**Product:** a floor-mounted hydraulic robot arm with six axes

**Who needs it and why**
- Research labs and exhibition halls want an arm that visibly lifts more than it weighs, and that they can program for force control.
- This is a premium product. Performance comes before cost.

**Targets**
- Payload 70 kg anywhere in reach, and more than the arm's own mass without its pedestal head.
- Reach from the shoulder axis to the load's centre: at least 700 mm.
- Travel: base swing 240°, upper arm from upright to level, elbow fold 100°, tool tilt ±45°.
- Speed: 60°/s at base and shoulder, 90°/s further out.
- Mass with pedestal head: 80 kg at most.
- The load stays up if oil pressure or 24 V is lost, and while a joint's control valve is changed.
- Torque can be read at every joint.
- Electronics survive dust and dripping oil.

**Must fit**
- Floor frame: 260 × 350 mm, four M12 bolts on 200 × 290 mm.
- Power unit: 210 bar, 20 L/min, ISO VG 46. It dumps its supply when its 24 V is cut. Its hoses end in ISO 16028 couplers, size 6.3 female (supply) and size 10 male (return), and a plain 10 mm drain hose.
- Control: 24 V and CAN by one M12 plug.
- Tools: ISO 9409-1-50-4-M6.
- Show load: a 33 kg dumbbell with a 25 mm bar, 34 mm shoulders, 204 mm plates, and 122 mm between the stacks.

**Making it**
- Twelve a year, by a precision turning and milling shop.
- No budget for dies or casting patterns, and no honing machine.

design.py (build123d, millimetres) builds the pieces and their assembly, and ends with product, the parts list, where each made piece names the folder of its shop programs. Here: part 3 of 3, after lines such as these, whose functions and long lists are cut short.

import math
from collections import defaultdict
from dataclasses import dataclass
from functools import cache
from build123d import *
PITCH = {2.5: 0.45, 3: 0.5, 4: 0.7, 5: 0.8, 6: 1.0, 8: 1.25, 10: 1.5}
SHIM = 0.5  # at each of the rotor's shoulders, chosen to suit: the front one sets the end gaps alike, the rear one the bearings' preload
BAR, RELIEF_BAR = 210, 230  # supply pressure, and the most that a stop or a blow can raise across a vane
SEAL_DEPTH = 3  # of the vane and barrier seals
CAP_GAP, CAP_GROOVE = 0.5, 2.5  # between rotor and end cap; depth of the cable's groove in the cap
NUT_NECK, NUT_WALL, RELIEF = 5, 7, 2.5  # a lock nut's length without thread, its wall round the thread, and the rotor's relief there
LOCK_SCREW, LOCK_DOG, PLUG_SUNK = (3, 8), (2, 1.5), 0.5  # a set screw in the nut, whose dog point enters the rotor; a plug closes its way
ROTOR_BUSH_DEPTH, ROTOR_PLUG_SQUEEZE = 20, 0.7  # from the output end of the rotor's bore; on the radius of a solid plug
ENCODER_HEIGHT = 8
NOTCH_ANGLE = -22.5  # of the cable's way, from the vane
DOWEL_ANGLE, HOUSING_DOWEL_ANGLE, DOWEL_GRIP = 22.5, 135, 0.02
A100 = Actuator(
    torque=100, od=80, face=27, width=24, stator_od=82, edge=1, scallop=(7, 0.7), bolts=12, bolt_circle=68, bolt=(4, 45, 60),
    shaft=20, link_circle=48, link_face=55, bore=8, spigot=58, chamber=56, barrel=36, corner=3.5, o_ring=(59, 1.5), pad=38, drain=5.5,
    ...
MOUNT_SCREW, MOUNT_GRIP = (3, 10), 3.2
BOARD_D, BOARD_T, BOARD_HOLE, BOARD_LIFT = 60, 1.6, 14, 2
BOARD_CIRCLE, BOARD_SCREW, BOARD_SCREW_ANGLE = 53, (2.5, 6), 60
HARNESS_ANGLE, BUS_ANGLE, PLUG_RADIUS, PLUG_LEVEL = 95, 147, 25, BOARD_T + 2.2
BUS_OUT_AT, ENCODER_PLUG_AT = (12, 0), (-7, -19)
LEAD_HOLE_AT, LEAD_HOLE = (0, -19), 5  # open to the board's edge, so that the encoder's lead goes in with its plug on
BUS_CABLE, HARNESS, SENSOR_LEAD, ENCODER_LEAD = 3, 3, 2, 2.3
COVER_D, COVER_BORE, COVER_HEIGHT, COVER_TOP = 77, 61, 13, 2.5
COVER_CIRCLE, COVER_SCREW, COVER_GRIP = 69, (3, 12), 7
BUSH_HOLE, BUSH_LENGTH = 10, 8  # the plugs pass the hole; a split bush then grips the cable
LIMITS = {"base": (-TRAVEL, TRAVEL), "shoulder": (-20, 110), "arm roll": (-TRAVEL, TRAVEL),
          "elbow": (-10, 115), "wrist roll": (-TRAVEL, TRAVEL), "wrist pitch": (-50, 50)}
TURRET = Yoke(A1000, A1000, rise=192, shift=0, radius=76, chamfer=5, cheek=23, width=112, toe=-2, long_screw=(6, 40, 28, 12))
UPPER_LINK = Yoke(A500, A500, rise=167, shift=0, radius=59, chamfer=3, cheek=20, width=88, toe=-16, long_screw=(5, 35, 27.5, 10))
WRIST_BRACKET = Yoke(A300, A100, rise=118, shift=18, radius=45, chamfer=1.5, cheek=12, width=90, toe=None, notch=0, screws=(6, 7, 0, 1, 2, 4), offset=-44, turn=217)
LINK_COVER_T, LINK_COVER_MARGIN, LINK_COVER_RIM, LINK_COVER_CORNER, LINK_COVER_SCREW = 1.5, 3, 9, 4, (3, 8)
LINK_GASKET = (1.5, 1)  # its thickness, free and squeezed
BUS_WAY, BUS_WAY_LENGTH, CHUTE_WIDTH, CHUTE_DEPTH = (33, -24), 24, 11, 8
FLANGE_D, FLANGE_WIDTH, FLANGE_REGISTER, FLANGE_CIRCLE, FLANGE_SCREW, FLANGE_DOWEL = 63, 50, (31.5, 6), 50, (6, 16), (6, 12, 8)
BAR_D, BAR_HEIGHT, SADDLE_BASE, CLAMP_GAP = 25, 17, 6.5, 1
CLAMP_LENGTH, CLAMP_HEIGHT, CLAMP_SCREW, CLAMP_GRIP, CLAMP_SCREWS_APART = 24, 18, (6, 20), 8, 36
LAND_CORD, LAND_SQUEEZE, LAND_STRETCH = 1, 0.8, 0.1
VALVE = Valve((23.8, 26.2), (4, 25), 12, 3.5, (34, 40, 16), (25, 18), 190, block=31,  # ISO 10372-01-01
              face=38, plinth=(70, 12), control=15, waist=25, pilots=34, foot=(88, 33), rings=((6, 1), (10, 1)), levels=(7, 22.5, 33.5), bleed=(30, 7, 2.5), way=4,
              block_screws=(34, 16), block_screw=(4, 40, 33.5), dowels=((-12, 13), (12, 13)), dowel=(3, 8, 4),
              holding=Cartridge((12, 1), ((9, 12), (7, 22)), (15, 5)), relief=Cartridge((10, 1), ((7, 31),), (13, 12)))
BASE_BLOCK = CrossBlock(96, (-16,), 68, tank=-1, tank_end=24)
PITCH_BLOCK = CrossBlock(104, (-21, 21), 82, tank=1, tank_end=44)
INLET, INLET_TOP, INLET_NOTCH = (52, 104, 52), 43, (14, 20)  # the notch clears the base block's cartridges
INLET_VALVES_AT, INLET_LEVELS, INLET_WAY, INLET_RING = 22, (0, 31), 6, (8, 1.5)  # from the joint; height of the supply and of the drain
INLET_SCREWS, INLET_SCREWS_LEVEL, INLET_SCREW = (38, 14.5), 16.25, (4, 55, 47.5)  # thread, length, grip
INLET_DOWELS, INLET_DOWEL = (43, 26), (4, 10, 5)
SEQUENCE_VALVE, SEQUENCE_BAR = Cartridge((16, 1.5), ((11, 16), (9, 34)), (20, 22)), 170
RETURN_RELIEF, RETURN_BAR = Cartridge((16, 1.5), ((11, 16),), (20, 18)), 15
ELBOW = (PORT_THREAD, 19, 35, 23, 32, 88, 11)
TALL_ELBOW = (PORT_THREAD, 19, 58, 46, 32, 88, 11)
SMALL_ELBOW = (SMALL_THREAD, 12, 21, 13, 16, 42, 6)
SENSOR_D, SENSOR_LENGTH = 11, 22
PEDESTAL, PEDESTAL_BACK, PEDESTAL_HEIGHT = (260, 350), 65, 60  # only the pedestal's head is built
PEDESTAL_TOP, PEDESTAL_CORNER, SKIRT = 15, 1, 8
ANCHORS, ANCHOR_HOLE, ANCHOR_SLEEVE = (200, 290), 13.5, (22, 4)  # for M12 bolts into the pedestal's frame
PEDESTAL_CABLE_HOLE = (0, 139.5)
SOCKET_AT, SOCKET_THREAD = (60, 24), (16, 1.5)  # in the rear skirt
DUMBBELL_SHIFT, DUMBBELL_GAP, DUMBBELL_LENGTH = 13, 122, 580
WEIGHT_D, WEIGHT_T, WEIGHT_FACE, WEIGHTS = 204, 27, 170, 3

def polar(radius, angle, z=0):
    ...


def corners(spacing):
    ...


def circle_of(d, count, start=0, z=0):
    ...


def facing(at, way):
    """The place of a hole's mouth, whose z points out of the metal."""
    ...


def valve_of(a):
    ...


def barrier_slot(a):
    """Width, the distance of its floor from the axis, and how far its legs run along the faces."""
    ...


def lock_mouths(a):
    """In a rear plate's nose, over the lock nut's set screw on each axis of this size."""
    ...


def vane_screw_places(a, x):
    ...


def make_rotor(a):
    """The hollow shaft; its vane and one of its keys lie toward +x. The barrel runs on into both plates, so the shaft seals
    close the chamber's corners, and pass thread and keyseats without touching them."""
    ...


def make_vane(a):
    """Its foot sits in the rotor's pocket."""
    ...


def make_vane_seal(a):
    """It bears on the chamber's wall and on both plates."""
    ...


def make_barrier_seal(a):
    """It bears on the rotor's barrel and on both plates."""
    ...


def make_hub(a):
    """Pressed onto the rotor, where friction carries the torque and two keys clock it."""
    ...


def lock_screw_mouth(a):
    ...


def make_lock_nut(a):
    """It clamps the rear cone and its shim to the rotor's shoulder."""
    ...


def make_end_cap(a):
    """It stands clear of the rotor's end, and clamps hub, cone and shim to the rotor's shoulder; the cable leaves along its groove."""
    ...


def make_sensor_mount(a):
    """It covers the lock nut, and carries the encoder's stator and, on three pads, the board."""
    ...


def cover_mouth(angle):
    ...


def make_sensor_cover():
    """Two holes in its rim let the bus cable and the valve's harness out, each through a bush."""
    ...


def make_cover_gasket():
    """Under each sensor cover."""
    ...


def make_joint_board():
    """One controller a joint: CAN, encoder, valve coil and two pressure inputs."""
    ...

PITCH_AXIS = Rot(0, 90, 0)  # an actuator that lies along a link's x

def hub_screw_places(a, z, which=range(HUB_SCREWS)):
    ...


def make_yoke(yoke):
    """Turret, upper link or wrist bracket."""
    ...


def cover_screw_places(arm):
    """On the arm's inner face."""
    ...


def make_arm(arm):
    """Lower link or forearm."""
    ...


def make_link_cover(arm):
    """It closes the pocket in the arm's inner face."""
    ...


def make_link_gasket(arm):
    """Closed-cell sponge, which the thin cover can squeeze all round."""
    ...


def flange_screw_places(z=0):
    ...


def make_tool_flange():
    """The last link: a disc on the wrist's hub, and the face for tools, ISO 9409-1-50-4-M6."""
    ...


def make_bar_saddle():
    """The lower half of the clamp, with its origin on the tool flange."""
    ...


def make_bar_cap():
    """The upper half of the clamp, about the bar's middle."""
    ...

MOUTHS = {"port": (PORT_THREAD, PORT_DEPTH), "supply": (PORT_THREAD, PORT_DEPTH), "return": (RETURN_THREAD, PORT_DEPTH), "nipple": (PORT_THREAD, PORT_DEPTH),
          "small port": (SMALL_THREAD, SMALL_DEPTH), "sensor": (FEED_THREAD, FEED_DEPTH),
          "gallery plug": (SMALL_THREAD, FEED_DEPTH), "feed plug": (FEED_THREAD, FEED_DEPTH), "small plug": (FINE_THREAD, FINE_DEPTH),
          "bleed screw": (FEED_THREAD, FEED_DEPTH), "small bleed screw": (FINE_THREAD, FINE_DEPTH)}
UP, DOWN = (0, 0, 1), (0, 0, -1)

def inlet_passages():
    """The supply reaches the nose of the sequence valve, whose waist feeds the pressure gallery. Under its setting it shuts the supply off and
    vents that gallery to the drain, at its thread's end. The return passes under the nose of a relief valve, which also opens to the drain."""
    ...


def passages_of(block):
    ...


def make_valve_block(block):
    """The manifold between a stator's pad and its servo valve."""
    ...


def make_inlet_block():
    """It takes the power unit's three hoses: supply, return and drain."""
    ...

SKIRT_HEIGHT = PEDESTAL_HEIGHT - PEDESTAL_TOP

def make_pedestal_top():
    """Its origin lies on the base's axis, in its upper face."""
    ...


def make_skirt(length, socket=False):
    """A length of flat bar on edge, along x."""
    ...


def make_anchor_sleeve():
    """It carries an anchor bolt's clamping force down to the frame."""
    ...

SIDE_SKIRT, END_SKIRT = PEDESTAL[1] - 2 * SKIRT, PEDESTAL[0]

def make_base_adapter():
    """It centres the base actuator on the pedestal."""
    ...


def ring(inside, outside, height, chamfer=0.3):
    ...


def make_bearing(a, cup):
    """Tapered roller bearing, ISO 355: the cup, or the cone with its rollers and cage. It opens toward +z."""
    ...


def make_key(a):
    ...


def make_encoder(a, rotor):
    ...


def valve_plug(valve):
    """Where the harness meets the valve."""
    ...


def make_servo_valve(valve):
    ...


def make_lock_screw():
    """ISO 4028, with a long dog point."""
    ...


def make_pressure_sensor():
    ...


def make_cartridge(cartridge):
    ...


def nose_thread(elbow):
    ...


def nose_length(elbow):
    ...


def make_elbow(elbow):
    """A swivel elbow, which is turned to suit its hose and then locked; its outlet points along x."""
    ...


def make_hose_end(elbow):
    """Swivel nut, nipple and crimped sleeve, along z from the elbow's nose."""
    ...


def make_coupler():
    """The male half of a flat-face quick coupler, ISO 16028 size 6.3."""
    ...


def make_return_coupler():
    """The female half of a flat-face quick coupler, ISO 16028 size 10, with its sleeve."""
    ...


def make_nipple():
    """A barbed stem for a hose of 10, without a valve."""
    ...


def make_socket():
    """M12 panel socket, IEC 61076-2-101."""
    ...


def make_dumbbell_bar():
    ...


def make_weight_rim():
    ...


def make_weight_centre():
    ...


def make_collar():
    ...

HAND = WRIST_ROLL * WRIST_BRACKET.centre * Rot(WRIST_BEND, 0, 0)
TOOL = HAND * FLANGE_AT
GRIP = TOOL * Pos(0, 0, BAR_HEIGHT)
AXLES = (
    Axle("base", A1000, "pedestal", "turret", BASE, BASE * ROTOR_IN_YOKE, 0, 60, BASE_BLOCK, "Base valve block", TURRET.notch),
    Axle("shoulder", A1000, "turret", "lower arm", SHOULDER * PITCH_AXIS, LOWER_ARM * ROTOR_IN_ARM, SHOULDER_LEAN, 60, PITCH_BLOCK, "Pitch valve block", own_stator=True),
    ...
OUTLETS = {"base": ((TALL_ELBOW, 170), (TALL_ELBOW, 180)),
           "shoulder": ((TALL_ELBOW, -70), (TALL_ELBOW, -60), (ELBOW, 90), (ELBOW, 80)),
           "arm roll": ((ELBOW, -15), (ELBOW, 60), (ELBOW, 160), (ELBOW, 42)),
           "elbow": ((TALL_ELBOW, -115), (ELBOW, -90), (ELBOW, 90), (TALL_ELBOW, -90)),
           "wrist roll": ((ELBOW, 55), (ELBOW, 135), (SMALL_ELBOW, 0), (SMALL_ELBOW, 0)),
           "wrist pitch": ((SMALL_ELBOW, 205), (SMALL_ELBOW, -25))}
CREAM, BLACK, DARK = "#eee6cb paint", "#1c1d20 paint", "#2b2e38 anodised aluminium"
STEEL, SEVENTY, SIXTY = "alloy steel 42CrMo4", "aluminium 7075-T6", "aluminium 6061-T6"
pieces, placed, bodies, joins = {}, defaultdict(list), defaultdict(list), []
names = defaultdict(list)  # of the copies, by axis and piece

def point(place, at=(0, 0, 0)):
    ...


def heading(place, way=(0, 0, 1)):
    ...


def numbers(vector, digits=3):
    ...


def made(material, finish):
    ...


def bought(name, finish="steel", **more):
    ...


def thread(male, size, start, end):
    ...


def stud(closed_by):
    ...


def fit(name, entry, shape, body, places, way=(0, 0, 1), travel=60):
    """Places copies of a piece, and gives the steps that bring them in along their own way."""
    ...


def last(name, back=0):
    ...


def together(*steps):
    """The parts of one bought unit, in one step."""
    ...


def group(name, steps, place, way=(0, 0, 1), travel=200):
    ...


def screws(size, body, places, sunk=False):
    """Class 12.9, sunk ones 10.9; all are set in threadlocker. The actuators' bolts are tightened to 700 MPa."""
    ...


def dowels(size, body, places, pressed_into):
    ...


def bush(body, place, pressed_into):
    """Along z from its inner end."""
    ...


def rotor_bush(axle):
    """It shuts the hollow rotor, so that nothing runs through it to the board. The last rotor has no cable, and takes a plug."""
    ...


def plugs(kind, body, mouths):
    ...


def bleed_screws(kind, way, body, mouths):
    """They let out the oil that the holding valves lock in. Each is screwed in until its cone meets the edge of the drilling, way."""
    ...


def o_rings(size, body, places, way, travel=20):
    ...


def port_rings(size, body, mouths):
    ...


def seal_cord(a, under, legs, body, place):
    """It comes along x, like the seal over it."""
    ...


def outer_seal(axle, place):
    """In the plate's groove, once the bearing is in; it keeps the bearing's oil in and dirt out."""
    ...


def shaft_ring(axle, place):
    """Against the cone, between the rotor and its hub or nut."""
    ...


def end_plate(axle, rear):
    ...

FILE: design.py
def bearing(axle, rear):
    """On its shim, with the seals outside it. It runs in the leak oil between the shaft seal and the outer seal."""
    a = axle.size
    number, od, width, _, grams = a.bearing
    unit, side = f"tapered roller bearing {number} {a.shaft} x {od} x {width}", axle.rear if rear else axle.housing
    cup, cone, place = f"Bearing cup {number}", f"Bearing cone {number}", side * Pos(0, 0, a.bearing_start)
    shim = bought(f"precision shim ring {a.shaft} x {a.abutment[0]} x {SHIM}")
    steps = [*fit(f"Shim {a.torque}", shim, ring(a.shaft + 0.1, a.abutment[0], SHIM, 0.1), axle.moves, place * Pos(0, 0, -SHIM), travel=70),
             *together(fit(cup, bought(unit, grams=round(0.3 * grams)), make_bearing(a, True), axle.on, place, travel=70),
                       fit(cone, bought(unit, grams=round(0.7 * grams)), make_bearing(a, False), axle.moves, place))]
    joins.append([last(cone), last(f"Rotor {a.torque}"), "press"])  # k5; the cup's K7 fit is drawn at size, between its shoulder and the rollers
    return steps + outer_seal(axle, side) + shaft_ring(axle, side)


def stator_with_seal(axle):
    """The ends of the seal's legs are bedded in sealant."""
    a, body, (name, stator), (_, floor, leg) = axle.size, axle.on, axle.stator, barrier_slot(axle.size)
    barrier, cord = axle.housing * Rot(0, 0, 90), floor - a.cord_room / 2
    return [*fit(name, made(STEEL, "blackened steel"), stator, body, axle.rear),
            *seal_cord(a, "Barrier", leg - cord, body, barrier * Pos(cord, 0, 0) * Rot(0, 0, 180)),
            *fit(f"Barrier seal {a.torque}", made("PTFE", "#8a6a42 plastic"), make_barrier_seal(a), body, barrier, (-1, 0, 0), a.chamber // 4)]


def rotor_with_vane(axle):
    """The vane's foot is bedded in anaerobic sealant."""
    a, place, body, out = axle.size, axle.rotor, axle.moves, (1, 0, 0)
    cord = a.chamber / 2 - SEAL_DEPTH - a.cord_room / 2
    return [*fit(f"Rotor {a.torque}", {**made(STEEL, "steel"), "threads": [nut_thread(a, male=True)]}, make_rotor(a), body, place),
            *fit(f"Vane {a.torque}", made(STEEL, "steel"), make_vane(a), body, place, out, 40),
            *screws(a.vane_screw, body, [place * seat for seat in vane_screw_places(a, a.vane[1] + a.vane_screw[2])]),
            *seal_cord(a, "Vane", cord - a.vane[1], body, place * Pos(cord, 0, 0)),
            *fit(f"Vane seal {a.torque}", made("PTFE", "#8a6a42 plastic"), make_vane_seal(a), body, place, out, 40)]


def nut_thread(a, male):
    side = -1 if male else 1
    return thread(male, (a.shaft, a.nut[1]), (0, 0, side * a.thread_start), (0, 0, side * a.nut_top))


def lock_nut(axle):
    """Its set screw goes in through the rear plate's nose, which is then plugged."""
    a, (d, length), point = axle.size, LOCK_SCREW, LOCK_DOG[1]
    nut = {**made(STEEL, "blackened steel"), "threads": [nut_thread(a, male=False)]}
    screw = bought(f"set screw with dog point ISO 4028 M{d}x{length}", "blackened steel", threads=[thread(True, (d, PITCH[d]), (0, 0, 0), (0, 0, point - length))])
    return [*fit(f"Lock nut {a.torque}", nut, make_lock_nut(a), axle.moves, axle.nut, travel=40),
            *fit("Lock screw", screw, make_lock_screw(), axle.moves, axle.nut * lock_screw_mouth(a) * Pos(0, 0, length - point - NUT_WALL), travel=40),
            *plugs("small plug", axle.on, [axle.rear * mouth * Pos(0, 0, -PLUG_SUNK) for mouth in lock_mouths(a)])]


def actuator(axle):
    """The closed housing with its rotor, bearings and lock nut."""
    a, place, body = axle.size, axle.housing, axle.on
    steps = [*end_plate(axle, rear=True),
             *group(f"{axle.name} stator", stator_with_seal(axle), place),
             *group(f"{axle.name} rotor", rotor_with_vane(axle), place),
             *group(f"{axle.name} front plate", end_plate(axle, rear=False), place),
             *screws(a.bolt, body, [place * Pos(0, 0, a.bolt_seat) * hole for hole in a.bolt_places(ties=True)]),
             *bearing(axle, rear=False), *bearing(axle, rear=True), *lock_nut(axle)]
    names[axle.name] = [last(axle.stator[0]), last(f"Rotor {a.torque}"), last(f"Vane {a.torque}")]
    return steps


def board(axle):
    return [*fit("Joint board", made("FR4", "#1d6b38 plastic"), make_joint_board(), axle.on, axle.board, travel=30),
            *screws(BOARD_SCREW, axle.on, [axle.board * p for p in circle_of(BOARD_CIRCLE, 3, BOARD_SCREW_ANGLE, BOARD_T)])]


def electronics(axle):
    """Mount and encoder; then board and cover, unless an arm's pocket takes the board."""
    a, place, body = axle.size, axle.sensor, axle.on
    bore, _, od = a.encoder
    unit, seat = f"hollow-shaft absolute encoder 17 bit RS-422 5 V {bore} x {od} x {ENCODER_HEIGHT}", place * Pos(0, 0, a.encoder_start)
    head, disc = f"Encoder stator {od}", f"Encoder rotor {od}"
    steps = [*fit(f"Sensor mount {a.torque}", made(SIXTY, DARK), make_sensor_mount(a), body, place),
             *screws(MOUNT_SCREW, body, [place * p for p in circle_of(a.mount[1], 3, z=a.mount_foot + MOUNT_GRIP)]),
             *together(fit(head, bought(unit, "#1f4d2e plastic", grams=14), make_encoder(a, False), body, seat, travel=30),
                       fit(disc, bought(unit, "aluminium", grams=6), make_encoder(a, True), axle.moves, seat))]
    joins.extend([[last(head), last(f"Sensor mount {a.torque}"), "glue"], [last(disc), names[axle.name][1], "glue"]])  # retaining compound
    if not axle.shut_in:
        steps += [*board(axle), *fit("Cover gasket", made("rubber NBR", "black rubber"), make_cover_gasket(), body, axle.deck, travel=30),
                  *fit("Sensor cover", made(SIXTY, DARK), make_sensor_cover(), body, axle.cover, travel=30),
                  *screws(COVER_SCREW, body, [axle.cover * p for p in circle_of(COVER_CIRCLE, 3, BOARD_SCREW_ANGLE, COVER_GRIP)])]
        for angle in (HARNESS_ANGLE, BUS_ANGLE):
            steps += bush(body, axle.cover * cover_mouth(angle) * Pos(0, 0, -BUSH_LENGTH), last("Sensor cover"))
    return steps


def output(axle):
    """Hub, keys, end cap and dowels. A bar through the hollow rotor draws the hub on, in retaining compound."""
    a, place, body = axle.size, axle.rotor, axle.moves
    width, height, length, depth, _ = a.key
    _, dowel, proud = a.dowel
    top, cap, black = a.hub[3], place * Rot(0, 0, axle.notch), made(STEEL, "blackened steel")
    keys = [place * Rot(0, 0, turn) * Pos(a.shaft / 2 - depth, 0, a.rotor_top) for turn in (0, 180)]
    hub = fit(f"Hub {a.torque}", black, make_hub(a), body, place, travel=40)
    joins.append([names[axle.name][1], last(f"Hub {a.torque}"), "press"])
    return [*hub, *fit(f"Key {width}x{height}", bought(f"parallel key DIN 6885 B {width} x {height} x {length}, C45+C"), make_key(a), body, keys, travel=30),
            *rotor_bush(axle),
            *fit(f"End cap {a.torque}", black, make_end_cap(a), body, cap * Pos(0, 0, top), travel=20),
            *screws(a.cap_screw, body, [cap * p for p in circle_of(a.cap_screw[2], 4, a.cap_screw[3], top + a.cap[1])], sunk=True),
            *dowels(a.dowel, body, [place * p for p in circle_of(a.dowel_circle, 2, DOWEL_ANGLE, a.hub[1] + proud - dowel)], last(f"Hub {a.torque}"))]


def hose_ports(axle):
    return [axle.pad * mouth for closed_by, mouth, _ in passages_of(axle.block) if closed_by in ("port", "small port")]


def outlet(axle, k):
    """The nose of the elbow in a hose port, with z along the hose."""
    elbow, turn = OUTLETS[axle.name][k]
    return hose_ports(axle)[k] * Rot(0, 0, turn) * Pos(elbow[4], 0, elbow[3]) * Rot(0, 90, 0)


def cartridges(axle, kind, cartridge, rating, mouths):
    name, (d, pitch), steps = ("Small " * (axle.size is A100) + kind).capitalize(), cartridge.thread, []
    entry = bought(f"{rating}, cartridge M{d}x{pitch} 350 bar", "zinc steel", threads=[thread(True, cartridge.thread, (0, 0, 0), (0, 0, 1.5 * pitch - cartridge.thread_depth))])
    for mouth in mouths:
        unit = fit(name, entry, make_cartridge(cartridge), axle.on, mouth)
        for bore, start in cartridge.lands:
            unit += o_rings((round(bore - 2 * LAND_SQUEEZE * LAND_CORD - LAND_STRETCH, 1), LAND_CORD), axle.on, mouth * Pos(0, 0, -start - cartridge.land[1]), (0, 0, -1))
        steps += group(last(name).lower(), unit, mouth, travel=40)
    return steps


def mouths_of(axle, passages):
    """By what closes them."""
    mouths = defaultdict(list)
    for closed_by, mouth, _ in passages:
        mouths[closed_by].append(axle.pad * mouth)
    return mouths


def dowels_in(size, body, mouths, pressed_into):
    return dowels(size, body, [mouth * Pos(0, 0, size[2] - size[1]) for mouth in mouths], pressed_into)


def inlet(axle):
    """The two couplers differ in size and sex, so that the hoses can't be swapped."""
    body, mouths = axle.on, mouths_of(axle, inlet_passages())
    block = [*fit("Inlet block", made(SEVENTY, DARK), make_inlet_block(), body, axle.pad), *port_rings(INLET_RING, body, mouths["ring"]),
             *dowels_in(INLET_DOWEL, body, mouths["dowel"], "Inlet block-1"), *plugs("gallery plug", body, mouths["gallery plug"]),
             *cartridges(axle, "sequence valve", SEQUENCE_VALVE, f"three-way sequence valve set to {SEQUENCE_BAR} bar, nose to waist, else waist to drain", mouths["sequence valve"]),
             *cartridges(axle, "return relief valve", RETURN_RELIEF, f"poppet relief valve 25 L/min set to {RETURN_BAR} bar", mouths["return relief valve"])]
    steps = [*group("inlet block", block, axle.pad, (-1, 0, 0), 40), *screws(INLET_SCREW, body, [mouth * Pos(0, 0, INLET_SCREW[2] - INLET[0]) for mouth in mouths["screw"]])]
    for name, kind, sold_as, shape in (("Supply coupler", "supply", "flat-face quick coupler ISO 16028 6.3, male", make_coupler()),
                                       ("Return coupler", "return", "flat-face quick coupler ISO 16028 10, female", make_return_coupler()),
                                       ("Drain nipple", "nipple", "hose nipple for hose 10", make_nipple())):
        d, pitch = MOUTHS[kind][0]
        steps += fit(name, bought(f"{sold_as}, M{d}x{pitch}", "zinc steel", threads=[stud(kind)]), shape, body, mouths[kind], travel=20)
    return steps

def hydraulics(axle):
    """The block has its own screws, so its holding valves keep the joint locked while a servo valve is changed."""
    valve, body, mouths = valve_of(axle.size), axle.on, mouths_of(axle, passages_of(axle.block))
    block = [*fit(axle.block_name, made(SEVENTY, DARK), make_valve_block(axle.block), body, axle.pad),
             *port_rings(valve.rings[0], body, mouths["ring"]), *port_rings(valve.rings[1], body, mouths["drain ring"]),
             *dowels_in(valve.dowel, body, mouths["dowel"], last(axle.block_name)),
             *cartridges(axle, "holding valve", valve.holding, "pilot-operated check valve 3:1 with sealed pilot, load at the nose", mouths["holding valve"]),
             *cartridges(axle, "relief valve", valve.relief, f"two-way cross-port poppet relief valve set to {RELIEF_BAR} bar", mouths["relief valve"])]
    for kind in ("feed plug", "gallery plug", "small plug"):
        block += plugs(kind, body, mouths[kind])
    for kind, way in (("bleed screw", valve.way), ("small bleed screw", valve.bleed[2])):
        block += bleed_screws(kind, way, body, mouths[kind])
    if mouths["sensor"]:
        entry = bought("pressure sensor 350 bar 5 V M6x1", "stainless steel", grams=14, threads=[stud("sensor")])
        block += fit("Pressure sensor", entry, make_pressure_sensor(), body, mouths["sensor"], travel=15)
    name, flow = ("Servo valve", 7) if valve is VALVE else ("Small servo valve", 2)
    entry = bought(f"two-stage servo valve {flow} L/min {BAR} bar, coil 10 mA 1000 ohm, with port seals", "#55585e anodised aluminium", grams=valve.grams)
    steps = [*group(f"{axle.name} valve block", block, axle.pad, travel=80),
             *screws(valve.block_screw, body, [axle.pad * Pos(0, 0, valve.block_screw[2]) * corner for corner in corners(valve.block_screws)]),
             *fit(name, entry, make_servo_valve(valve), body, axle.valve),
             *screws(valve.screw, body, [axle.valve * Pos(0, 0, valve.body[2]) * corner for corner in corners(valve.screws)])]
    if axle.block is BASE_BLOCK:
        steps += inlet(axle)
    for k, (port, (elbow, turn)) in enumerate(zip(hose_ports(axle), OUTLETS[axle.name])):
        (d, pitch), _, _, height, nose, _, hose = elbow
        small, size, length = "Small " * (elbow is SMALL_ELBOW), nose_thread(elbow), nose_length(elbow)
        threads = [stud("small port" if small else "port"), thread(True, size, (nose - length, 0, height), (nose, 0, height))]
        kind = f"{small}{'tall ' * (elbow is TALL_ELBOW)}swivel elbow"
        entry = bought(f"{kind.lower()} M{d}x{pitch} 350 bar", "#6d7074 steel", threads=threads)
        steps += fit(kind.capitalize(), entry, make_elbow(elbow), body, port * Rot(0, 0, turn), travel=15)
        entry = bought(f"crimped hose end with swivel nut M{size[0]}x{size[1]} for hose {hose}, yellow zinc", "#c9a85a zinc steel", material="free-cutting steel 11SMnPb30",
                       threads=[thread(False, size, (0, 0, 1.5 - length), (0, 0, 0))])
        steps += fit(f"{small}hose end".capitalize(), entry, make_hose_end(SMALL_ELBOW if small else ELBOW), body, outlet(axle, k), travel=12)
    return steps


FEET = ["Side skirt-1", "Side skirt-2", "Front skirt-1", "Rear skirt-1", *(f"Anchor sleeve-{k}" for k in (1, 2, 3, 4))]


def pedestal():
    body, (width, length) = "pedestal", PEDESTAL
    steel, middle, top = made("mild steel S235", BLACK), Pos(0, PEDESTAL_BACK), Pos(0, 0, PEDESTAL_HEIGHT)
    rear = middle * Pos(0, (length - SKIRT) / 2)
    socket = bought("M12 panel socket 4-pin A-coded, 24 V and CAN", "nickel", grams=22, threads=[thread(True, SOCKET_THREAD, (0, 0, 0), (0, 0, -SKIRT))])
    steps = [{"put": fit("Side skirt", steel, make_skirt(SIDE_SKIRT), body, [middle * Pos(side * (width - SKIRT) / 2, 0) * Rot(0, 0, 90) for side in (-1, 1)])[0]["put"]},
             *fit("Front skirt", steel, make_skirt(END_SKIRT), body, middle * Pos(0, (SKIRT - length) / 2)),
             *fit("Rear skirt", steel, make_skirt(END_SKIRT, socket=True), body, rear),
             *fit("Anchor sleeve", steel, make_anchor_sleeve(), body, [middle * corner for corner in corners(ANCHORS)]),
             *fit("Pedestal top", steel, make_pedestal_top(), body, top),
             *bush(body, top * Pos(*PEDESTAL_CABLE_HOLE, -BUSH_LENGTH), "Pedestal top-1"),
             *fit("Bus socket", socket, make_socket(), body, rear * facing((SOCKET_AT[0], SKIRT / 2, SOCKET_AT[1]), (0, 1, 0)), travel=20),
             *fit("Base adapter", steel, make_base_adapter(), body, top)]
    ends, sides = ("Front skirt-1", "Rear skirt-1"), ("Side skirt-1", "Side skirt-2")
    joins.extend([[foot, "Pedestal top-1", "weld"] for foot in FEET] + [[end, side, "weld"] for end in ends for side in sides])  # MAG
    return steps


def link(axle):
    """The link that an actuator turns, and its screws."""
    a, body, painted = axle.size, axle.moves, made(SIXTY, CREAM)
    seat = a.hub[1] + a.link_screw[2]
    yokes = {"base": ("Turret", TURRET), "arm roll": ("Upper link", UPPER_LINK), "wrist roll": ("Wrist bracket", WRIST_BRACKET)}
    if axle.name in yokes:
        name, yoke = yokes[axle.name]
        steps = [*fit(name, made(SEVENTY, CREAM) if yoke is WRIST_BRACKET else painted, make_yoke(yoke), body, axle.housing),
                 *screws(a.link_screw, body, [axle.housing * p for p in hub_screw_places(a, seat, yoke.screws)])]
        if yoke.long_screw:
            steps += screws(yoke.long_screw, body, [axle.housing * p for p in hub_screw_places(a, a.hub[1] + yoke.long_screw[2], yoke.long_screws)])
        return steps
    if axle.name == "wrist pitch":
        steps = fit("Tool flange", made(SEVENTY, DARK), make_tool_flange(), body, HAND, (1, 0, 0), 100)
    else:
        name, following = "Lower link" if axle.name == "shoulder" else "Forearm", AXLES[AXLES.index(axle) + 1]
        arm, place = following.shut_in
        inner = place * arm.inner_plane.location
        cover = inner * Pos(0, 0, LINK_GASKET[1])
        steps = group(name.lower(), [*fit(name, painted, make_arm(arm), body, place), *board(following), *bush(body, place * arm.harness_mouth, f"{name}-1"),
                                     *bush(body, place * arm.bus_mouth * Pos(0, 0, -BUSH_LENGTH), f"{name}-1"),
                                     *fit(f"{name} gasket", made("foam", "black rubber"), make_link_gasket(arm), body, inner, travel=20),
                                     *fit(f"{name} cover", made("aluminium 5052-H32", CREAM), make_link_cover(arm), body, cover, travel=20),
                                     *screws(LINK_COVER_SCREW, body, [cover * Pos(0, 0, LINK_COVER_T) * p for p in cover_screw_places(arm)])], place, (1, 0, 0))
    return steps + screws(a.link_screw, body, [axle.rotor * p for p in hub_screw_places(a, seat)])


def load():
    """The clamp, and the dumbbell in it."""
    bar, unit = GRIP * PITCH_AXIS, "dumbbell with six 5 kg plates"
    sides = [bar * Rot(turn, 0, 0) * Pos(0, 0, DUMBBELL_GAP / 2) for turn in (0, 180)]
    steps = fit("Dumbbell bar", bought(unit, "chrome", grams=2180, prop=True), make_dumbbell_bar(), "hand", bar)
    for side in sides:
        for plate in (side * Pos(0, 0, k * WEIGHT_T) for k in range(WEIGHTS)):
            steps += together(fit("Weight rim", bought(unit, "chrome", grams=1800, prop=True), make_weight_rim(), "hand", plate, travel=240),
                              fit("Weight centre", bought(unit, "#18191b paint", material="cast iron", grams=3200, prop=True), make_weight_centre(), "hand", plate))
        steps += fit("Dumbbell collar", bought(unit, "chrome", grams=230, prop=True), make_collar(), "hand", side * Pos(0, 0, WEIGHTS * WEIGHT_T), travel=160)
    joins.append(["Bar cap-1", "Dumbbell bar-1", "clamp"])
    _, length, proud = FLANGE_DOWEL
    saddle = [*fit("Bar saddle", made(SEVENTY, DARK), make_bar_saddle(), "hand", TOOL),
              *dowels(FLANGE_DOWEL, "hand", [TOOL * facing((FLANGE_CIRCLE / 2, 0, length - proud), DOWN)], "Bar saddle-1")]
    return [*group("saddle", saddle, TOOL, travel=30), *screws(FLANGE_SCREW, "hand", [TOOL * p for p in flange_screw_places(SADDLE_BASE)]),
            *group("dumbbell", steps, GRIP), *fit("Bar cap", made(SEVENTY, DARK), make_bar_cap(), "hand", GRIP),
            *screws(CLAMP_SCREW, "hand", [GRIP * p for p in circle_of(CLAMP_SCREWS_APART, 2, 90, CLAMP_GAP / 2 + CLAMP_GRIP)])]


def build_order():
    steps = pedestal()
    for axle in AXLES:
        a, late = axle.size, bool(axle.lugs)  # a pitch actuator is finished on its cheek, where its rear stays in reach
        unit = actuator(axle) + ([] if late else output(axle) + electronics(axle))
        steps += group(f"{axle.name} actuator", unit, axle.housing, travel=260)
        steps += screws((a.bolt[0], a.bolt[2]), axle.on, [axle.housing * Pos(0, 0, a.bolt_seat) * hole for hole in a.bolt_places(ties=False)])
        steps += (output(axle) + electronics(axle) if late else []) + link(axle)
    for axle in AXLES:
        steps += hydraulics(axle)
    return steps + load()


# ---------------------------------------------------------------- Hoses and cables

# From port to port, over points of its loop; the first half of these goes with the first port's body. Each is long enough for its joint's whole range.
HOSES = ((("base", 1), ("shoulder", 1), [(-170, 188, 80), (-160, 228, 70), (-88, 230, 69), (-23, 199, 71), (55, 170, 76), (116, 143, 100), (160, 136, 148), (172, 122, 207)]),
         (("base", 0), ("shoulder", 3), [(-155, 196, 125), (-77, 267, 76), (18, 246, 70), (62, 220, 104), (58, 221, 196), (-7, 232, 247), (-109, 238, 263), (-171, 182, 271)]),
         (("shoulder", 0), ("arm roll", 1), [(179, 129, 307), (234, 54, 376), (216, 27, 405), (146, 37, 427)]),
         (("shoulder", 2), ("arm roll", 3), [(-177, 178, 337), (-113, 236, 330), (36, 223, 318), (122, 196, 327), (130, 123, 403), (79, 53, 451)]),
         (("arm roll", 0), ("elbow", 1), [(173, -114, 563), (276, -233, 596), (307, -273, 624), (289, -287, 660), (228, -260, 671)]),
         (("arm roll", 2), ("elbow", 3), [(-143, 24, 501), (-66, 52, 516), (-25, 41, 529), (111, -24, 570), (155, -65, 612), (160, -113, 658), (131, -154, 682)]),
         (("elbow", 0), ("wrist roll", 0), [(166, -272, 749), (196, -338, 737), (180, -388, 710), (132, -399, 677)]),
         (("elbow", 2), ("wrist roll", 1), [(-190, -232, 700), (-216, -262, 689), (-203, -304, 673), (-156, -362, 665)]),
         (("wrist roll", 2), ("wrist pitch", 1), [(-88, -421, 467), (-130, -375, 414), (-118, -342, 355), (-54, -371, 353)]),
         (("wrist roll", 3), ("wrist pitch", 0), [(-76, -391, 475), (-92, -334, 410), (-48, -321, 364), (20, -372, 364)]))


def stop(body, place, at, way=None):
    """A point of a cable, given in the frame of a piece."""
    return body, point(place, at), way and heading(place, way)


def cable(d, stops, finish="black rubber"):
    """Where a stop has no direction, the cable runs smoothly from the one before to the one after."""
    through = []
    for k, (body, at, way) in enumerate(stops):
        way = way or ((at - stops[k - 1][1]).normalized() + (stops[k + 1][1] - at).normalized()).normalized()
        through.append([body, numbers(at, 2), numbers(way)])
    return {"d": d, "finish": finish, "through": through}


def hoses():
    """Thermoplastic hose with a braid, DN5 and DN3, for 350 bar."""
    axles, found = {axle.name: axle for axle in AXLES}, []
    for *ports, loop in HOSES:
        ends = []
        for (name, k), way in zip(ports, (1, -1)):
            *_, nose, reach, d = OUTLETS[name][k][0]
            ends.append(stop(axles[name].on, outlet(axles[name], k), (0, 0, reach - nose), (0, 0, way)))
        found.append(cable(d, [ends[0], *(stop(ends[2 * k >= len(loop)][0], Pos(), at) for k, at in enumerate(loop)), ends[1]]))
    return found


def flows():
    """Pressure and return pass through the galleries of shoulder, arm roll and elbow, from hose to hose."""
    inside = lambda axle, k: numbers(point(outlet(axle, k), (0, 0, ELBOW[5] - ELBOW[4] - 2)), 2)
    return [{"of": "oil", "bar": bar, "in": inside(axle, k), "out": inside(axle, k + 1), "bore": 4} for axle in AXLES[1:4] for k, bar in ((0, BAR), (2, 10))]


def radial(body, place, r, angle, z, out=1, up=0):
    return stop(body, place, polar(r, angle, z), tuple(polar(out, angle, up)))


def at_plug(axle, angle, out):
    return radial(axle.on, axle.board, PLUG_RADIUS, angle, PLUG_LEVEL, out)


def at_bush(axle, angle, out):
    return stop(axle.on, axle.cover * cover_mouth(angle), (0, 0, 0), (0, 0, out))


def at_window(axle, x, y, way):
    """Where the window opens into the flange's room."""
    arm, place = axle.shut_in
    return stop(axle.on, place, (x, y, arm.floor - 3), way)


def cable_level(a):
    """Between the floor of the end cap's groove and the link."""
    return (a.hub[3] + a.cap[1] - CAP_GROOVE + a.recess) / 2


def through_rotor(axle):
    """From a board down the hollow rotor, where the loose cores twist, and out along the end cap's groove."""
    a, angle = axle.size, NOTCH_ANGLE + axle.notch
    notch = cable_level(a)
    start = [at_plug(axle, BUS_ANGLE, 1), at_window(axle, 19, 13, (-0.7, -0.15, 1))] if axle.shut_in else [stop(axle.on, axle.board, (*BUS_OUT_AT, PLUG_LEVEL), (-1, 0, 0))]
    bush = [stop(axle.moves, axle.rotor, (0, 0, a.rotor_top - ROTOR_BUSH_DEPTH - depth), UP) for depth in (BUSH_LENGTH, 0)]
    return [*start, stop(axle.on, axle.deck, (-2, 0, -6.5), (0, 0, -1)), *bush, radial(axle.moves, axle.rotor, -3, angle, notch - 12, 0, 1),
            radial(axle.moves, axle.rotor, 9, angle, notch), radial(axle.moves, axle.rotor, a.hub[2] / 2 - 1, angle, notch)]


def over_yoke(axle, yoke, following):
    """Out at the disc's rim, and round the cheek to the next cover."""
    a, body, angle = axle.size, axle.moves, NOTCH_ANGLE + axle.notch
    level, behind = cable_level(a) - 5, yoke.shift - following.size.deck - COVER_HEIGHT / 2
    if yoke.offset:  # under the cheek's overhang, and up between the harness and the hose
        way = [stop(body, axle.housing, (behind + 5, yoke.offset - 42, level + 12), (0, -1, 1)), stop(body, axle.housing, (behind + 2, yoke.offset - 55, yoke.rise - 24), (0, 0, 1))]
    else:
        way = [radial(body, axle.rotor, yoke.radius + 22, angle, level + 16, 0, 1), stop(body, axle.housing, (behind - 6, 48, yoke.rise - 56), (0, 0, 1))]
    return [radial(body, axle.rotor, yoke.radius + 6, angle, level), *way, at_bush(following, BUS_ANGLE, -1), at_plug(following, BUS_ANGLE, -1)]


def through_arm(axle, following):
    """Round the hub, down the chute, through the bush, and over the board in the pocket to its inner socket."""
    a, body, (arm, place) = axle.size, axle.moves, following.shut_in
    mouth = place * arm.bus_mouth
    return [radial(body, axle.rotor, a.hub[0] / 2 + 2.5, NOTCH_ANGLE, a.hub[1] - 2, 0.45, -0.9), radial(body, axle.rotor, a.hub[0] / 2 + 6, NOTCH_ANGLE, a.hub_start + 9, 0.55, -1),
            stop(body, place, (a.hub_start, BUS_WAY[1], arm.bus_mouth.position.Z - 11)), stop(body, place, arm.bus_mouth.position + Vector(9.5, 0, -9.5), (-1, 0, 0)),
            stop(body, mouth, (0, 0, 0), DOWN), stop(body, mouth, (0, 0, -BUSH_LENGTH), DOWN),
            stop(body, following.board, (12, -7, PLUG_LEVEL + 7), (-0.5, -0.85, 0)), stop(body, following.board, (-5, -18.5, PLUG_LEVEL + 7), (-1, 0, 0)),
            stop(body, following.board, (-5, 0, PLUG_LEVEL + 3), (1, 0, -0.25)), stop(body, following.board, (*BUS_OUT_AT, PLUG_LEVEL), (1, 0, 0))]


def bus_cables():
    """24 V and CAN: four cores in a sleeve. A board's two sockets are wired alike."""
    base, shoulder, arm_roll, elbow, wrist_roll, wrist_pitch = AXLES
    socket = stop("pedestal", Pos(), (SOCKET_AT[0], PEDESTAL_BACK + PEDESTAL[1] / 2 - SKIRT, SOCKET_AT[1]), (0, -1, 0))
    runs = ([socket, stop("pedestal", Pos(), (SOCKET_AT[0] + 10, 90, SOCKET_AT[1] + 12), (0, -1, 0)), at_bush(base, BUS_ANGLE, -1), at_plug(base, BUS_ANGLE, -1)],
            through_rotor(base) + over_yoke(base, TURRET, shoulder), through_rotor(shoulder) + through_arm(shoulder, arm_roll),
            through_rotor(arm_roll) + over_yoke(arm_roll, UPPER_LINK, elbow), through_rotor(elbow) + through_arm(elbow, wrist_roll),
            through_rotor(wrist_roll) + over_yoke(wrist_roll, WRIST_BRACKET, wrist_pitch))
    return [cable(BUS_CABLE, run) for run in runs]


def harness(axle):
    """From the board to the valve's plug."""
    body, plug, level = axle.on, valve_plug(valve_of(axle.size)), axle.size.deck + COVER_HEIGHT / 2
    if axle.shut_in:
        arm, place = axle.shut_in
        way = [at_window(axle, 17, -13, (-0.8, 0.15, 1)), stop(body, place, (-5, 6, arm.floor + 3), (-0.3, 1, 0)), stop(body, place * arm.harness_mouth, (0, 0, 0), (0, 0, 1))]
    else:
        way = [at_bush(axle, HARNESS_ANGLE, 1)]
    if axle.block is BASE_BLOCK:
        way += [stop(body, Pos(*PEDESTAL_CABLE_HOLE), (0, -16, SKIRT_HEIGHT - 14), (0, 1, 0)), stop(body, Pos(*PEDESTAL_CABLE_HOLE), (0, 0, SKIRT_HEIGHT + 2), (0, 0, 1)),
                stop(body, axle.valve, plug + Vector(0, 30, 0), (0, -1, 0))]
    elif axle.block is PITCH_BLOCK:  # over the valve's cap
        way += [stop(body, axle.valve, (0, -level, plug.Z), (0, 0, 1)), stop(body, axle.valve, (0, 20 - level, plug.Z + 20), (0, 1, 0)),
                stop(body, axle.valve, plug + Vector(0, 0, 20), (0, 1, 0)), stop(body, axle.valve, plug + Vector(0, 10, 10), (0, 0, -1))]
    else:
        side = (axle.valve.inverse() * Pos(way[-1][1])).position.X
        way += [stop(body, axle.valve, (side, level, plug.Z - 14), (-side / 40, 0, 1)), stop(body, axle.valve, (0, level - 13, plug.Z), (0, -1, 0))]
    return cable(HARNESS, [at_plug(axle, HARNESS_ANGLE, 1), *way, stop(body, axle.valve, plug, (0, -1, 0))])


def sensor_lead(axle, mouth):
    """From a pressure sensor to the harness's plug on the valve."""
    body, plug, mouth = axle.on, valve_plug(valve_of(axle.size)), axle.valve.inverse() * axle.pad * mouth
    tip = point(mouth, (0, 0, SENSOR_LENGTH - 3))
    side = math.copysign(1, tip.X)
    out = Vector(-0.6 * side, 0.8, 0)  # it leaves the sensor's side, under the hoses
    way = [(tip + out * (SENSOR_D / 2 - 1), tuple(out)), ((8 * side, 21, plug.Z + 13), (-0.4 * side, 0.9, 0.2)), (plug + Vector(4 * side, 9, 8), DOWN), (plug + Vector(3 * side, 0, 0), (0, -1, 0))]
    return cable(SENSOR_LEAD, [stop(body, axle.valve, at, along) for at, along in way])


def encoder_lead(axle):
    body, at_socket = axle.on, stop(axle.on, axle.board, (*ENCODER_PLUG_AT, PLUG_LEVEL), (-1, 0, 0))
    if not axle.shut_in:
        return cable(ENCODER_LEAD, [stop(body, axle.deck, (LEAD_HOLE_AT[0] + 1, LEAD_HOLE_AT[1], -1), (0, 0, 1)), at_socket])
    return cable(ENCODER_LEAD, [stop(body, axle.deck, (*LEAD_HOLE_AT, -1), (0, 0, 1)), at_window(axle, 23, -5, (-0.1, 0.5, -1)), stop(body, axle.board, (-8, 14, PLUG_LEVEL + 6), (0.5, -0.87, 0)),
                                stop(body, axle.board, (6, -11, PLUG_LEVEL + 4), (0, -1, -0.2)), at_socket])


def joint_leads():
    sensors = lambda axle: [sensor_lead(axle, mouth) for closed_by, mouth, _ in passages_of(axle.block) if closed_by == "sensor"]
    return [lead for axle in AXLES for lead in (harness(axle), *sensors(axle), encoder_lead(axle))]


if __name__ == "__main__":
    order = build_order()
    assembly = Compound(children=[
        *placed["Side skirt"],  # Side skirt
        *placed["Front skirt"],  # Front skirt
        *placed["Rear skirt"],  # Rear skirt
        *placed["Anchor sleeve"],  # Anchor sleeve
        *placed["Pedestal top"],  # Pedestal top
        *placed["Cable bush"],  # Cable bush
        *placed["Bus socket"],  # Bus socket
        *placed["Base adapter"],  # Base adapter
        *placed["Rear plate 1000"],  # Rear plate 1000
        *placed["Drain plug"],  # Drain plug
        *placed["O-ring 72.5x1.5"],  # O-ring 72.5x1.5
        *placed["Shaft seal 1000"],  # Shaft seal 1000
        *placed["O-ring 120x2"],  # O-ring 120x2
        *placed["O-ring 3x1"],  # O-ring 3x1
        *placed["Dowel 8x50"],  # Dowel 8x50
        *placed["Stator 1000"],  # Stator 1000
        *placed["Barrier cord 1000"],  # Barrier cord 1000
        *placed["Barrier seal 1000"],  # Barrier seal 1000
        *placed["Rotor 1000"],  # Rotor 1000
        *placed["Vane 1000"],  # Vane 1000
        *placed["Socket screw M6x20"],  # Socket screw M6x20
        *placed["Vane cord 1000"],  # Vane cord 1000
        *placed["Vane seal 1000"],  # Vane seal 1000
        *placed["Front plate 1000"],  # Front plate 1000
        *placed["Dowel 8x24"],  # Dowel 8x24
        *placed["Socket screw M10x90"],  # Socket screw M10x90
        *placed["Shim 1000"],  # Shim 1000
        *placed["Bearing cup 32012"],  # Bearing cup 32012
        *placed["Bearing cone 32012"],  # Bearing cone 32012
        *placed["Outer seal 1000"],  # Outer seal 1000
        *placed["O-ring 59.5x1.5"],  # O-ring 59.5x1.5
        *placed["Lock nut 1000"],  # Lock nut 1000
        *placed["Lock screw"],  # Lock screw
        *placed["Small plug"],  # Small plug
        *placed["Hub 1000"],  # Hub 1000
        *placed["Key 12x8"],  # Key 12x8
        *placed["Rotor bush 24"],  # Rotor bush 24
        *placed["End cap 1000"],  # End cap 1000
        *placed["Countersunk screw M6x16"],  # Countersunk screw M6x16
        *placed["Dowel 8x20"],  # Dowel 8x20
        *placed["Sensor mount 1000"],  # Sensor mount 1000
        *placed["Socket screw M3x10"],  # Socket screw M3x10
        *placed["Encoder stator 46"],  # Encoder stator 46
        *placed["Encoder rotor 46"],  # Encoder rotor 46
        *placed["Joint board"],  # Joint board
        *placed["Socket screw M2.5x6"],  # Socket screw M2.5x6
        *placed["Cover gasket"],  # Cover gasket
        *placed["Sensor cover"],  # Sensor cover
        *placed["Socket screw M3x12"],  # Socket screw M3x12
        *placed["Socket screw M10x120"],  # Socket screw M10x120
        *placed["Turret"],  # Turret
        *placed["Socket screw M6x25"],  # Socket screw M6x25
        *placed["Socket screw M6x40"],  # Socket screw M6x40
        *placed["Shoulder stator"],  # Shoulder stator
        *placed["Lower link"],  # Lower link
        *placed["Lower link gasket"],  # Lower link gasket
        *placed["Lower link cover"],  # Lower link cover
        *placed["Socket screw M3x8"],  # Socket screw M3x8
        *placed["Rear plate 500"],  # Rear plate 500
        *placed["O-ring 60.5x1.5"],  # O-ring 60.5x1.5
        *placed["Shaft seal 500"],  # Shaft seal 500
        *placed["O-ring 93x2"],  # O-ring 93x2
        *placed["Dowel 6x40"],  # Dowel 6x40
        *placed["Stator 500"],  # Stator 500
        *placed["Barrier cord 500"],  # Barrier cord 500
        *placed["Barrier seal 500"],  # Barrier seal 500
        *placed["Rotor 500"],  # Rotor 500
        *placed["Vane 500"],  # Vane 500
        *placed["Socket screw M5x16"],  # Socket screw M5x16
        *placed["Vane cord 500"],  # Vane cord 500
        *placed["Vane seal 500"],  # Vane seal 500
        *placed["Front plate 500"],  # Front plate 500
        *placed["Dowel 6x18"],  # Dowel 6x18
        *placed["Socket screw M8x80"],  # Socket screw M8x80
        *placed["Shim 500"],  # Shim 500
        *placed["Bearing cup 32009"],  # Bearing cup 32009
        *placed["Bearing cone 32009"],  # Bearing cone 32009
        *placed["Outer seal 500"],  # Outer seal 500
        *placed["O-ring 44.5x1.5"],  # O-ring 44.5x1.5
        *placed["Lock nut 500"],  # Lock nut 500
        *placed["Hub 500"],  # Hub 500
        *placed["Key 10x8"],  # Key 10x8
        *placed["Rotor bush 18"],  # Rotor bush 18
        *placed["End cap 500"],  # End cap 500
        *placed["Countersunk screw M5x12"],  # Countersunk screw M5x12
        *placed["Dowel 6x14"],  # Dowel 6x14
        *placed["Sensor mount 500"],  # Sensor mount 500
        *placed["Socket screw M8x100"],  # Socket screw M8x100
        *placed["Upper link"],  # Upper link
        *placed["Socket screw M5x35"],  # Socket screw M5x35
        *placed["Elbow stator"],  # Elbow stator
        *placed["Forearm"],  # Forearm
        *placed["Forearm gasket"],  # Forearm gasket
        *placed["Forearm cover"],  # Forearm cover
        *placed["Rear plate 300"],  # Rear plate 300
        *placed["O-ring 48.5x1.5"],  # O-ring 48.5x1.5
        *placed["Shaft seal 300"],  # Shaft seal 300
        *placed["O-ring 80x2"],  # O-ring 80x2
        *placed["Dowel 5x32"],  # Dowel 5x32
        *placed["Stator 300"],  # Stator 300
        *placed["Barrier cord 300"],  # Barrier cord 300
        *placed["Barrier seal 300"],  # Barrier seal 300
        *placed["Rotor 300"],  # Rotor 300
        *placed["Vane 300"],  # Vane 300
        *placed["Socket screw M4x16"],  # Socket screw M4x16
        *placed["Vane cord 300"],  # Vane cord 300
        *placed["Vane seal 300"],  # Vane seal 300
        *placed["Front plate 300"],  # Front plate 300
        *placed["Dowel 5x16"],  # Dowel 5x16
        *placed["Socket screw M6x60"],  # Socket screw M6x60
        *placed["Shim 300"],  # Shim 300
        *placed["Bearing cup 32907"],  # Bearing cup 32907
        *placed["Bearing cone 32907"],  # Bearing cone 32907
        *placed["Outer seal 300"],  # Outer seal 300
        *placed["O-ring 34.5x1.5"],  # O-ring 34.5x1.5
        *placed["Lock nut 300"],  # Lock nut 300
        *placed["Hub 300"],  # Hub 300
        *placed["Key 8x7"],  # Key 8x7
        *placed["Rotor bush 14"],  # Rotor bush 14
        *placed["End cap 300"],  # End cap 300
        *placed["Countersunk screw M4x12"],  # Countersunk screw M4x12
        *placed["Dowel 6x12"],  # Dowel 6x12
        *placed["Sensor mount 300"],  # Sensor mount 300
        *placed["Socket screw M6x75"],  # Socket screw M6x75
        *placed["Wrist bracket"],  # Wrist bracket
        *placed["Socket screw M4x12"],  # Socket screw M4x12
        *placed["Rear plate 100"],  # Rear plate 100
        *placed["O-ring 38.5x1.5"],  # O-ring 38.5x1.5
        *placed["Shaft seal 100"],  # Shaft seal 100
        *placed["O-ring 59x1.5"],  # O-ring 59x1.5
        *placed["Dowel 4x28"],  # Dowel 4x28
        *placed["Stator 100"],  # Stator 100
        *placed["Barrier cord 100"],  # Barrier cord 100
        *placed["Barrier seal 100"],  # Barrier seal 100
        *placed["Rotor 100"],  # Rotor 100
        *placed["Vane 100"],  # Vane 100
        *placed["Vane cord 100"],  # Vane cord 100
        *placed["Vane seal 100"],  # Vane seal 100
        *placed["Front plate 100"],  # Front plate 100
        *placed["Dowel 4x14"],  # Dowel 4x14
        *placed["Socket screw M4x45"],  # Socket screw M4x45
        *placed["Shim 100"],  # Shim 100
        *placed["Bearing cup 32904"],  # Bearing cup 32904
        *placed["Bearing cone 32904"],  # Bearing cone 32904
        *placed["Outer seal 100"],  # Outer seal 100
        *placed["O-ring 19.5x1.5"],  # O-ring 19.5x1.5
        *placed["Lock nut 100"],  # Lock nut 100
        *placed["Socket screw M4x60"],  # Socket screw M4x60
        *placed["Hub 100"],  # Hub 100
        *placed["Key 5x5"],  # Key 5x5
        *placed["Rotor plug"],  # Rotor plug
        *placed["End cap 100"],  # End cap 100
        *placed["Countersunk screw M3x10"],  # Countersunk screw M3x10
        *placed["Dowel 4x10"],  # Dowel 4x10
        *placed["Sensor mount 100"],  # Sensor mount 100
        *placed["Encoder stator 32"],  # Encoder stator 32
        *placed["Encoder rotor 32"],  # Encoder rotor 32
        *placed["Tool flange"],  # Tool flange
        *placed["Base valve block"],  # Base valve block
        *placed["O-ring 6x1"],  # O-ring 6x1
        *placed["O-ring 10x1"],  # O-ring 10x1
        *placed["Dowel 3x8"],  # Dowel 3x8
        *placed["Holding valve"],  # Holding valve
        *placed["O-ring 7.3x1"],  # O-ring 7.3x1
        *placed["O-ring 5.3x1"],  # O-ring 5.3x1
        *placed["Relief valve"],  # Relief valve
        *placed["Feed plug"],  # Feed plug
        *placed["Bleed screw"],  # Bleed screw
        *placed["Small bleed screw"],  # Small bleed screw
        *placed["Pressure sensor"],  # Pressure sensor
        *placed["Socket screw M4x40"],  # Socket screw M4x40
        *placed["Servo valve"],  # Servo valve
        *placed["Socket screw M4x25"],  # Socket screw M4x25
        *placed["Inlet block"],  # Inlet block
        *placed["O-ring 8x1.5"],  # O-ring 8x1.5
        *placed["Gallery plug"],  # Gallery plug
        *placed["Sequence valve"],  # Sequence valve
        *placed["O-ring 9.3x1"],  # O-ring 9.3x1
        *placed["Return relief valve"],  # Return relief valve
        *placed["Socket screw M4x55"],  # Socket screw M4x55
        *placed["Supply coupler"],  # Supply coupler
        *placed["Return coupler"],  # Return coupler
        *placed["Drain nipple"],  # Drain nipple
        *placed["Tall swivel elbow"],  # Tall swivel elbow
        *placed["Hose end"],  # Hose end
        *placed["Pitch valve block"],  # Pitch valve block
        *placed["Swivel elbow"],  # Swivel elbow
        *placed["Arm roll valve block"],  # Arm roll valve block
        *placed["Wrist roll valve block"],  # Wrist roll valve block
        *placed["Small swivel elbow"],  # Small swivel elbow
        *placed["Small hose end"],  # Small hose end
        *placed["Wrist pitch valve block"],  # Wrist pitch valve block
        *placed["O-ring 8x1"],  # O-ring 8x1
        *placed["Dowel 2.5x6"],  # Dowel 2.5x6
        *placed["Small holding valve"],  # Small holding valve
        *placed["O-ring 3.3x1"],  # O-ring 3.3x1
        *placed["Small relief valve"],  # Small relief valve
        *placed["Socket screw M3x35"],  # Socket screw M3x35
        *placed["Small servo valve"],  # Small servo valve
        *placed["Socket screw M3x16"],  # Socket screw M3x16
        *placed["Dumbbell bar"],  # Dumbbell bar
        *placed["Weight rim"],  # Weight rim
        *placed["Weight centre"],  # Weight centre
        *placed["Dumbbell collar"],  # Dumbbell collar
        *placed["Bar saddle"],  # Bar saddle
        *placed["Socket screw M6x16"],  # Socket screw M6x16
        *placed["Bar cap"],  # Bar cap
    ])

    product = {
        "name": "Hydraulic six-axis robot arm",
        "yearly": 12,
        "pieces": pieces,
        "bodies": dict(bodies),
        "joins": joins,
        "joints": [{"name": axle.name, "type": "hinge", "on": axle.on, "moves": axle.moves, "at": numbers(axle.housing.position),
                    "axis": numbers(heading(axle.housing), 6), "range": [end - axle.pose for end in LIMITS[axle.name]]} for axle in AXLES],
        "stops": [{"joint": axle.name, "at": at, "between": names[axle.name][::2]} for axle in AXLES for at in axle.hard_stops],
        # Peak: displacement times supply pressure. Rated leaves 8 to 14% for the seals' friction.
        "drives": [{"joint": axle.name, "by": names[axle.name][:2], "rated": axle.size.torque, "peak": round(axle.size.displacement * BAR / 10),
                    "speed": axle.speed, "brake": True} for axle in AXLES],
        "tools": [{"on": "Bar saddle-1", "at": numbers(GRIP.position), "payload_kg": 70}],
        # Oil: 210 bar, 20 L/min from the power unit to the inlet block, then from block to block by one pressure and one return hose.
        # A third hose, without a coupler, runs from the inlet block's drain to the tank; through it the return is held under 15 bar.
        # 24 V, fused at 1 A in the cabinet, and CAN: to the bus socket, then from board to board through the hollow rotors; each board takes 0.07 A.
        # The last board's free socket takes a 120 ohm plug, which isn't drawn
        # 5 V, 0.1 A and 3.3 V, 0.05 A: from each board's regulators, for its encoder and pressure sensors, and for its chips.
        # Each servo valve's coil (10 mA): from its board's bridge, by the harness, whose plug also takes the two pressure sensors' leads.
        # Each encoder: its own lead to its board's RS-422 input.
        # Stop: the power unit's valve dumps the supply unless the cabinet powers it. The stop button, loss of the 24 V, a supply under 180 bar, or
        # 20 ms without any one board's heartbeat on CAN drops it, and the holding valves shut at all six axes; the relief valves then brake the load.
        # If the supply fades or its coupler parts, the inlet block's sequence valve vents the arm's pressure line at 170 bar, to the same end.
        # It opens again only from a charged accumulator and with all six loops running.
        "cables": hoses() + bus_cables() + joint_leads(),
        "order": order,
        "show": [{"move": {"shoulder": -30, "elbow": -8, "wrist pitch": 25}, "seconds": 1.2},
                 {"move": {"base": 50, "elbow": -65, "wrist pitch": 70}, "seconds": 1.4},
                 {"move": {"base": -35, "arm roll": 35, "wrist roll": -45}, "seconds": 1.6},
                 {"move": {"base": 0, "arm roll": 0, "wrist roll": 0, "shoulder": 20, "elbow": -25, "wrist pitch": 0}, "seconds": 1.4},
                 {"move": {"shoulder": 0, "elbow": 0}, "seconds": 0.8}],
        "stands": False,
        "mounted": FEET,  # they stand on the pedestal's frame, which is anchored to the floor and isn't built
        "spec": {"grams": 72000, "volts": 24, "flows": flows()},  # the mass is an estimate: 58 kg of arm and 14 kg of pedestal head
    }
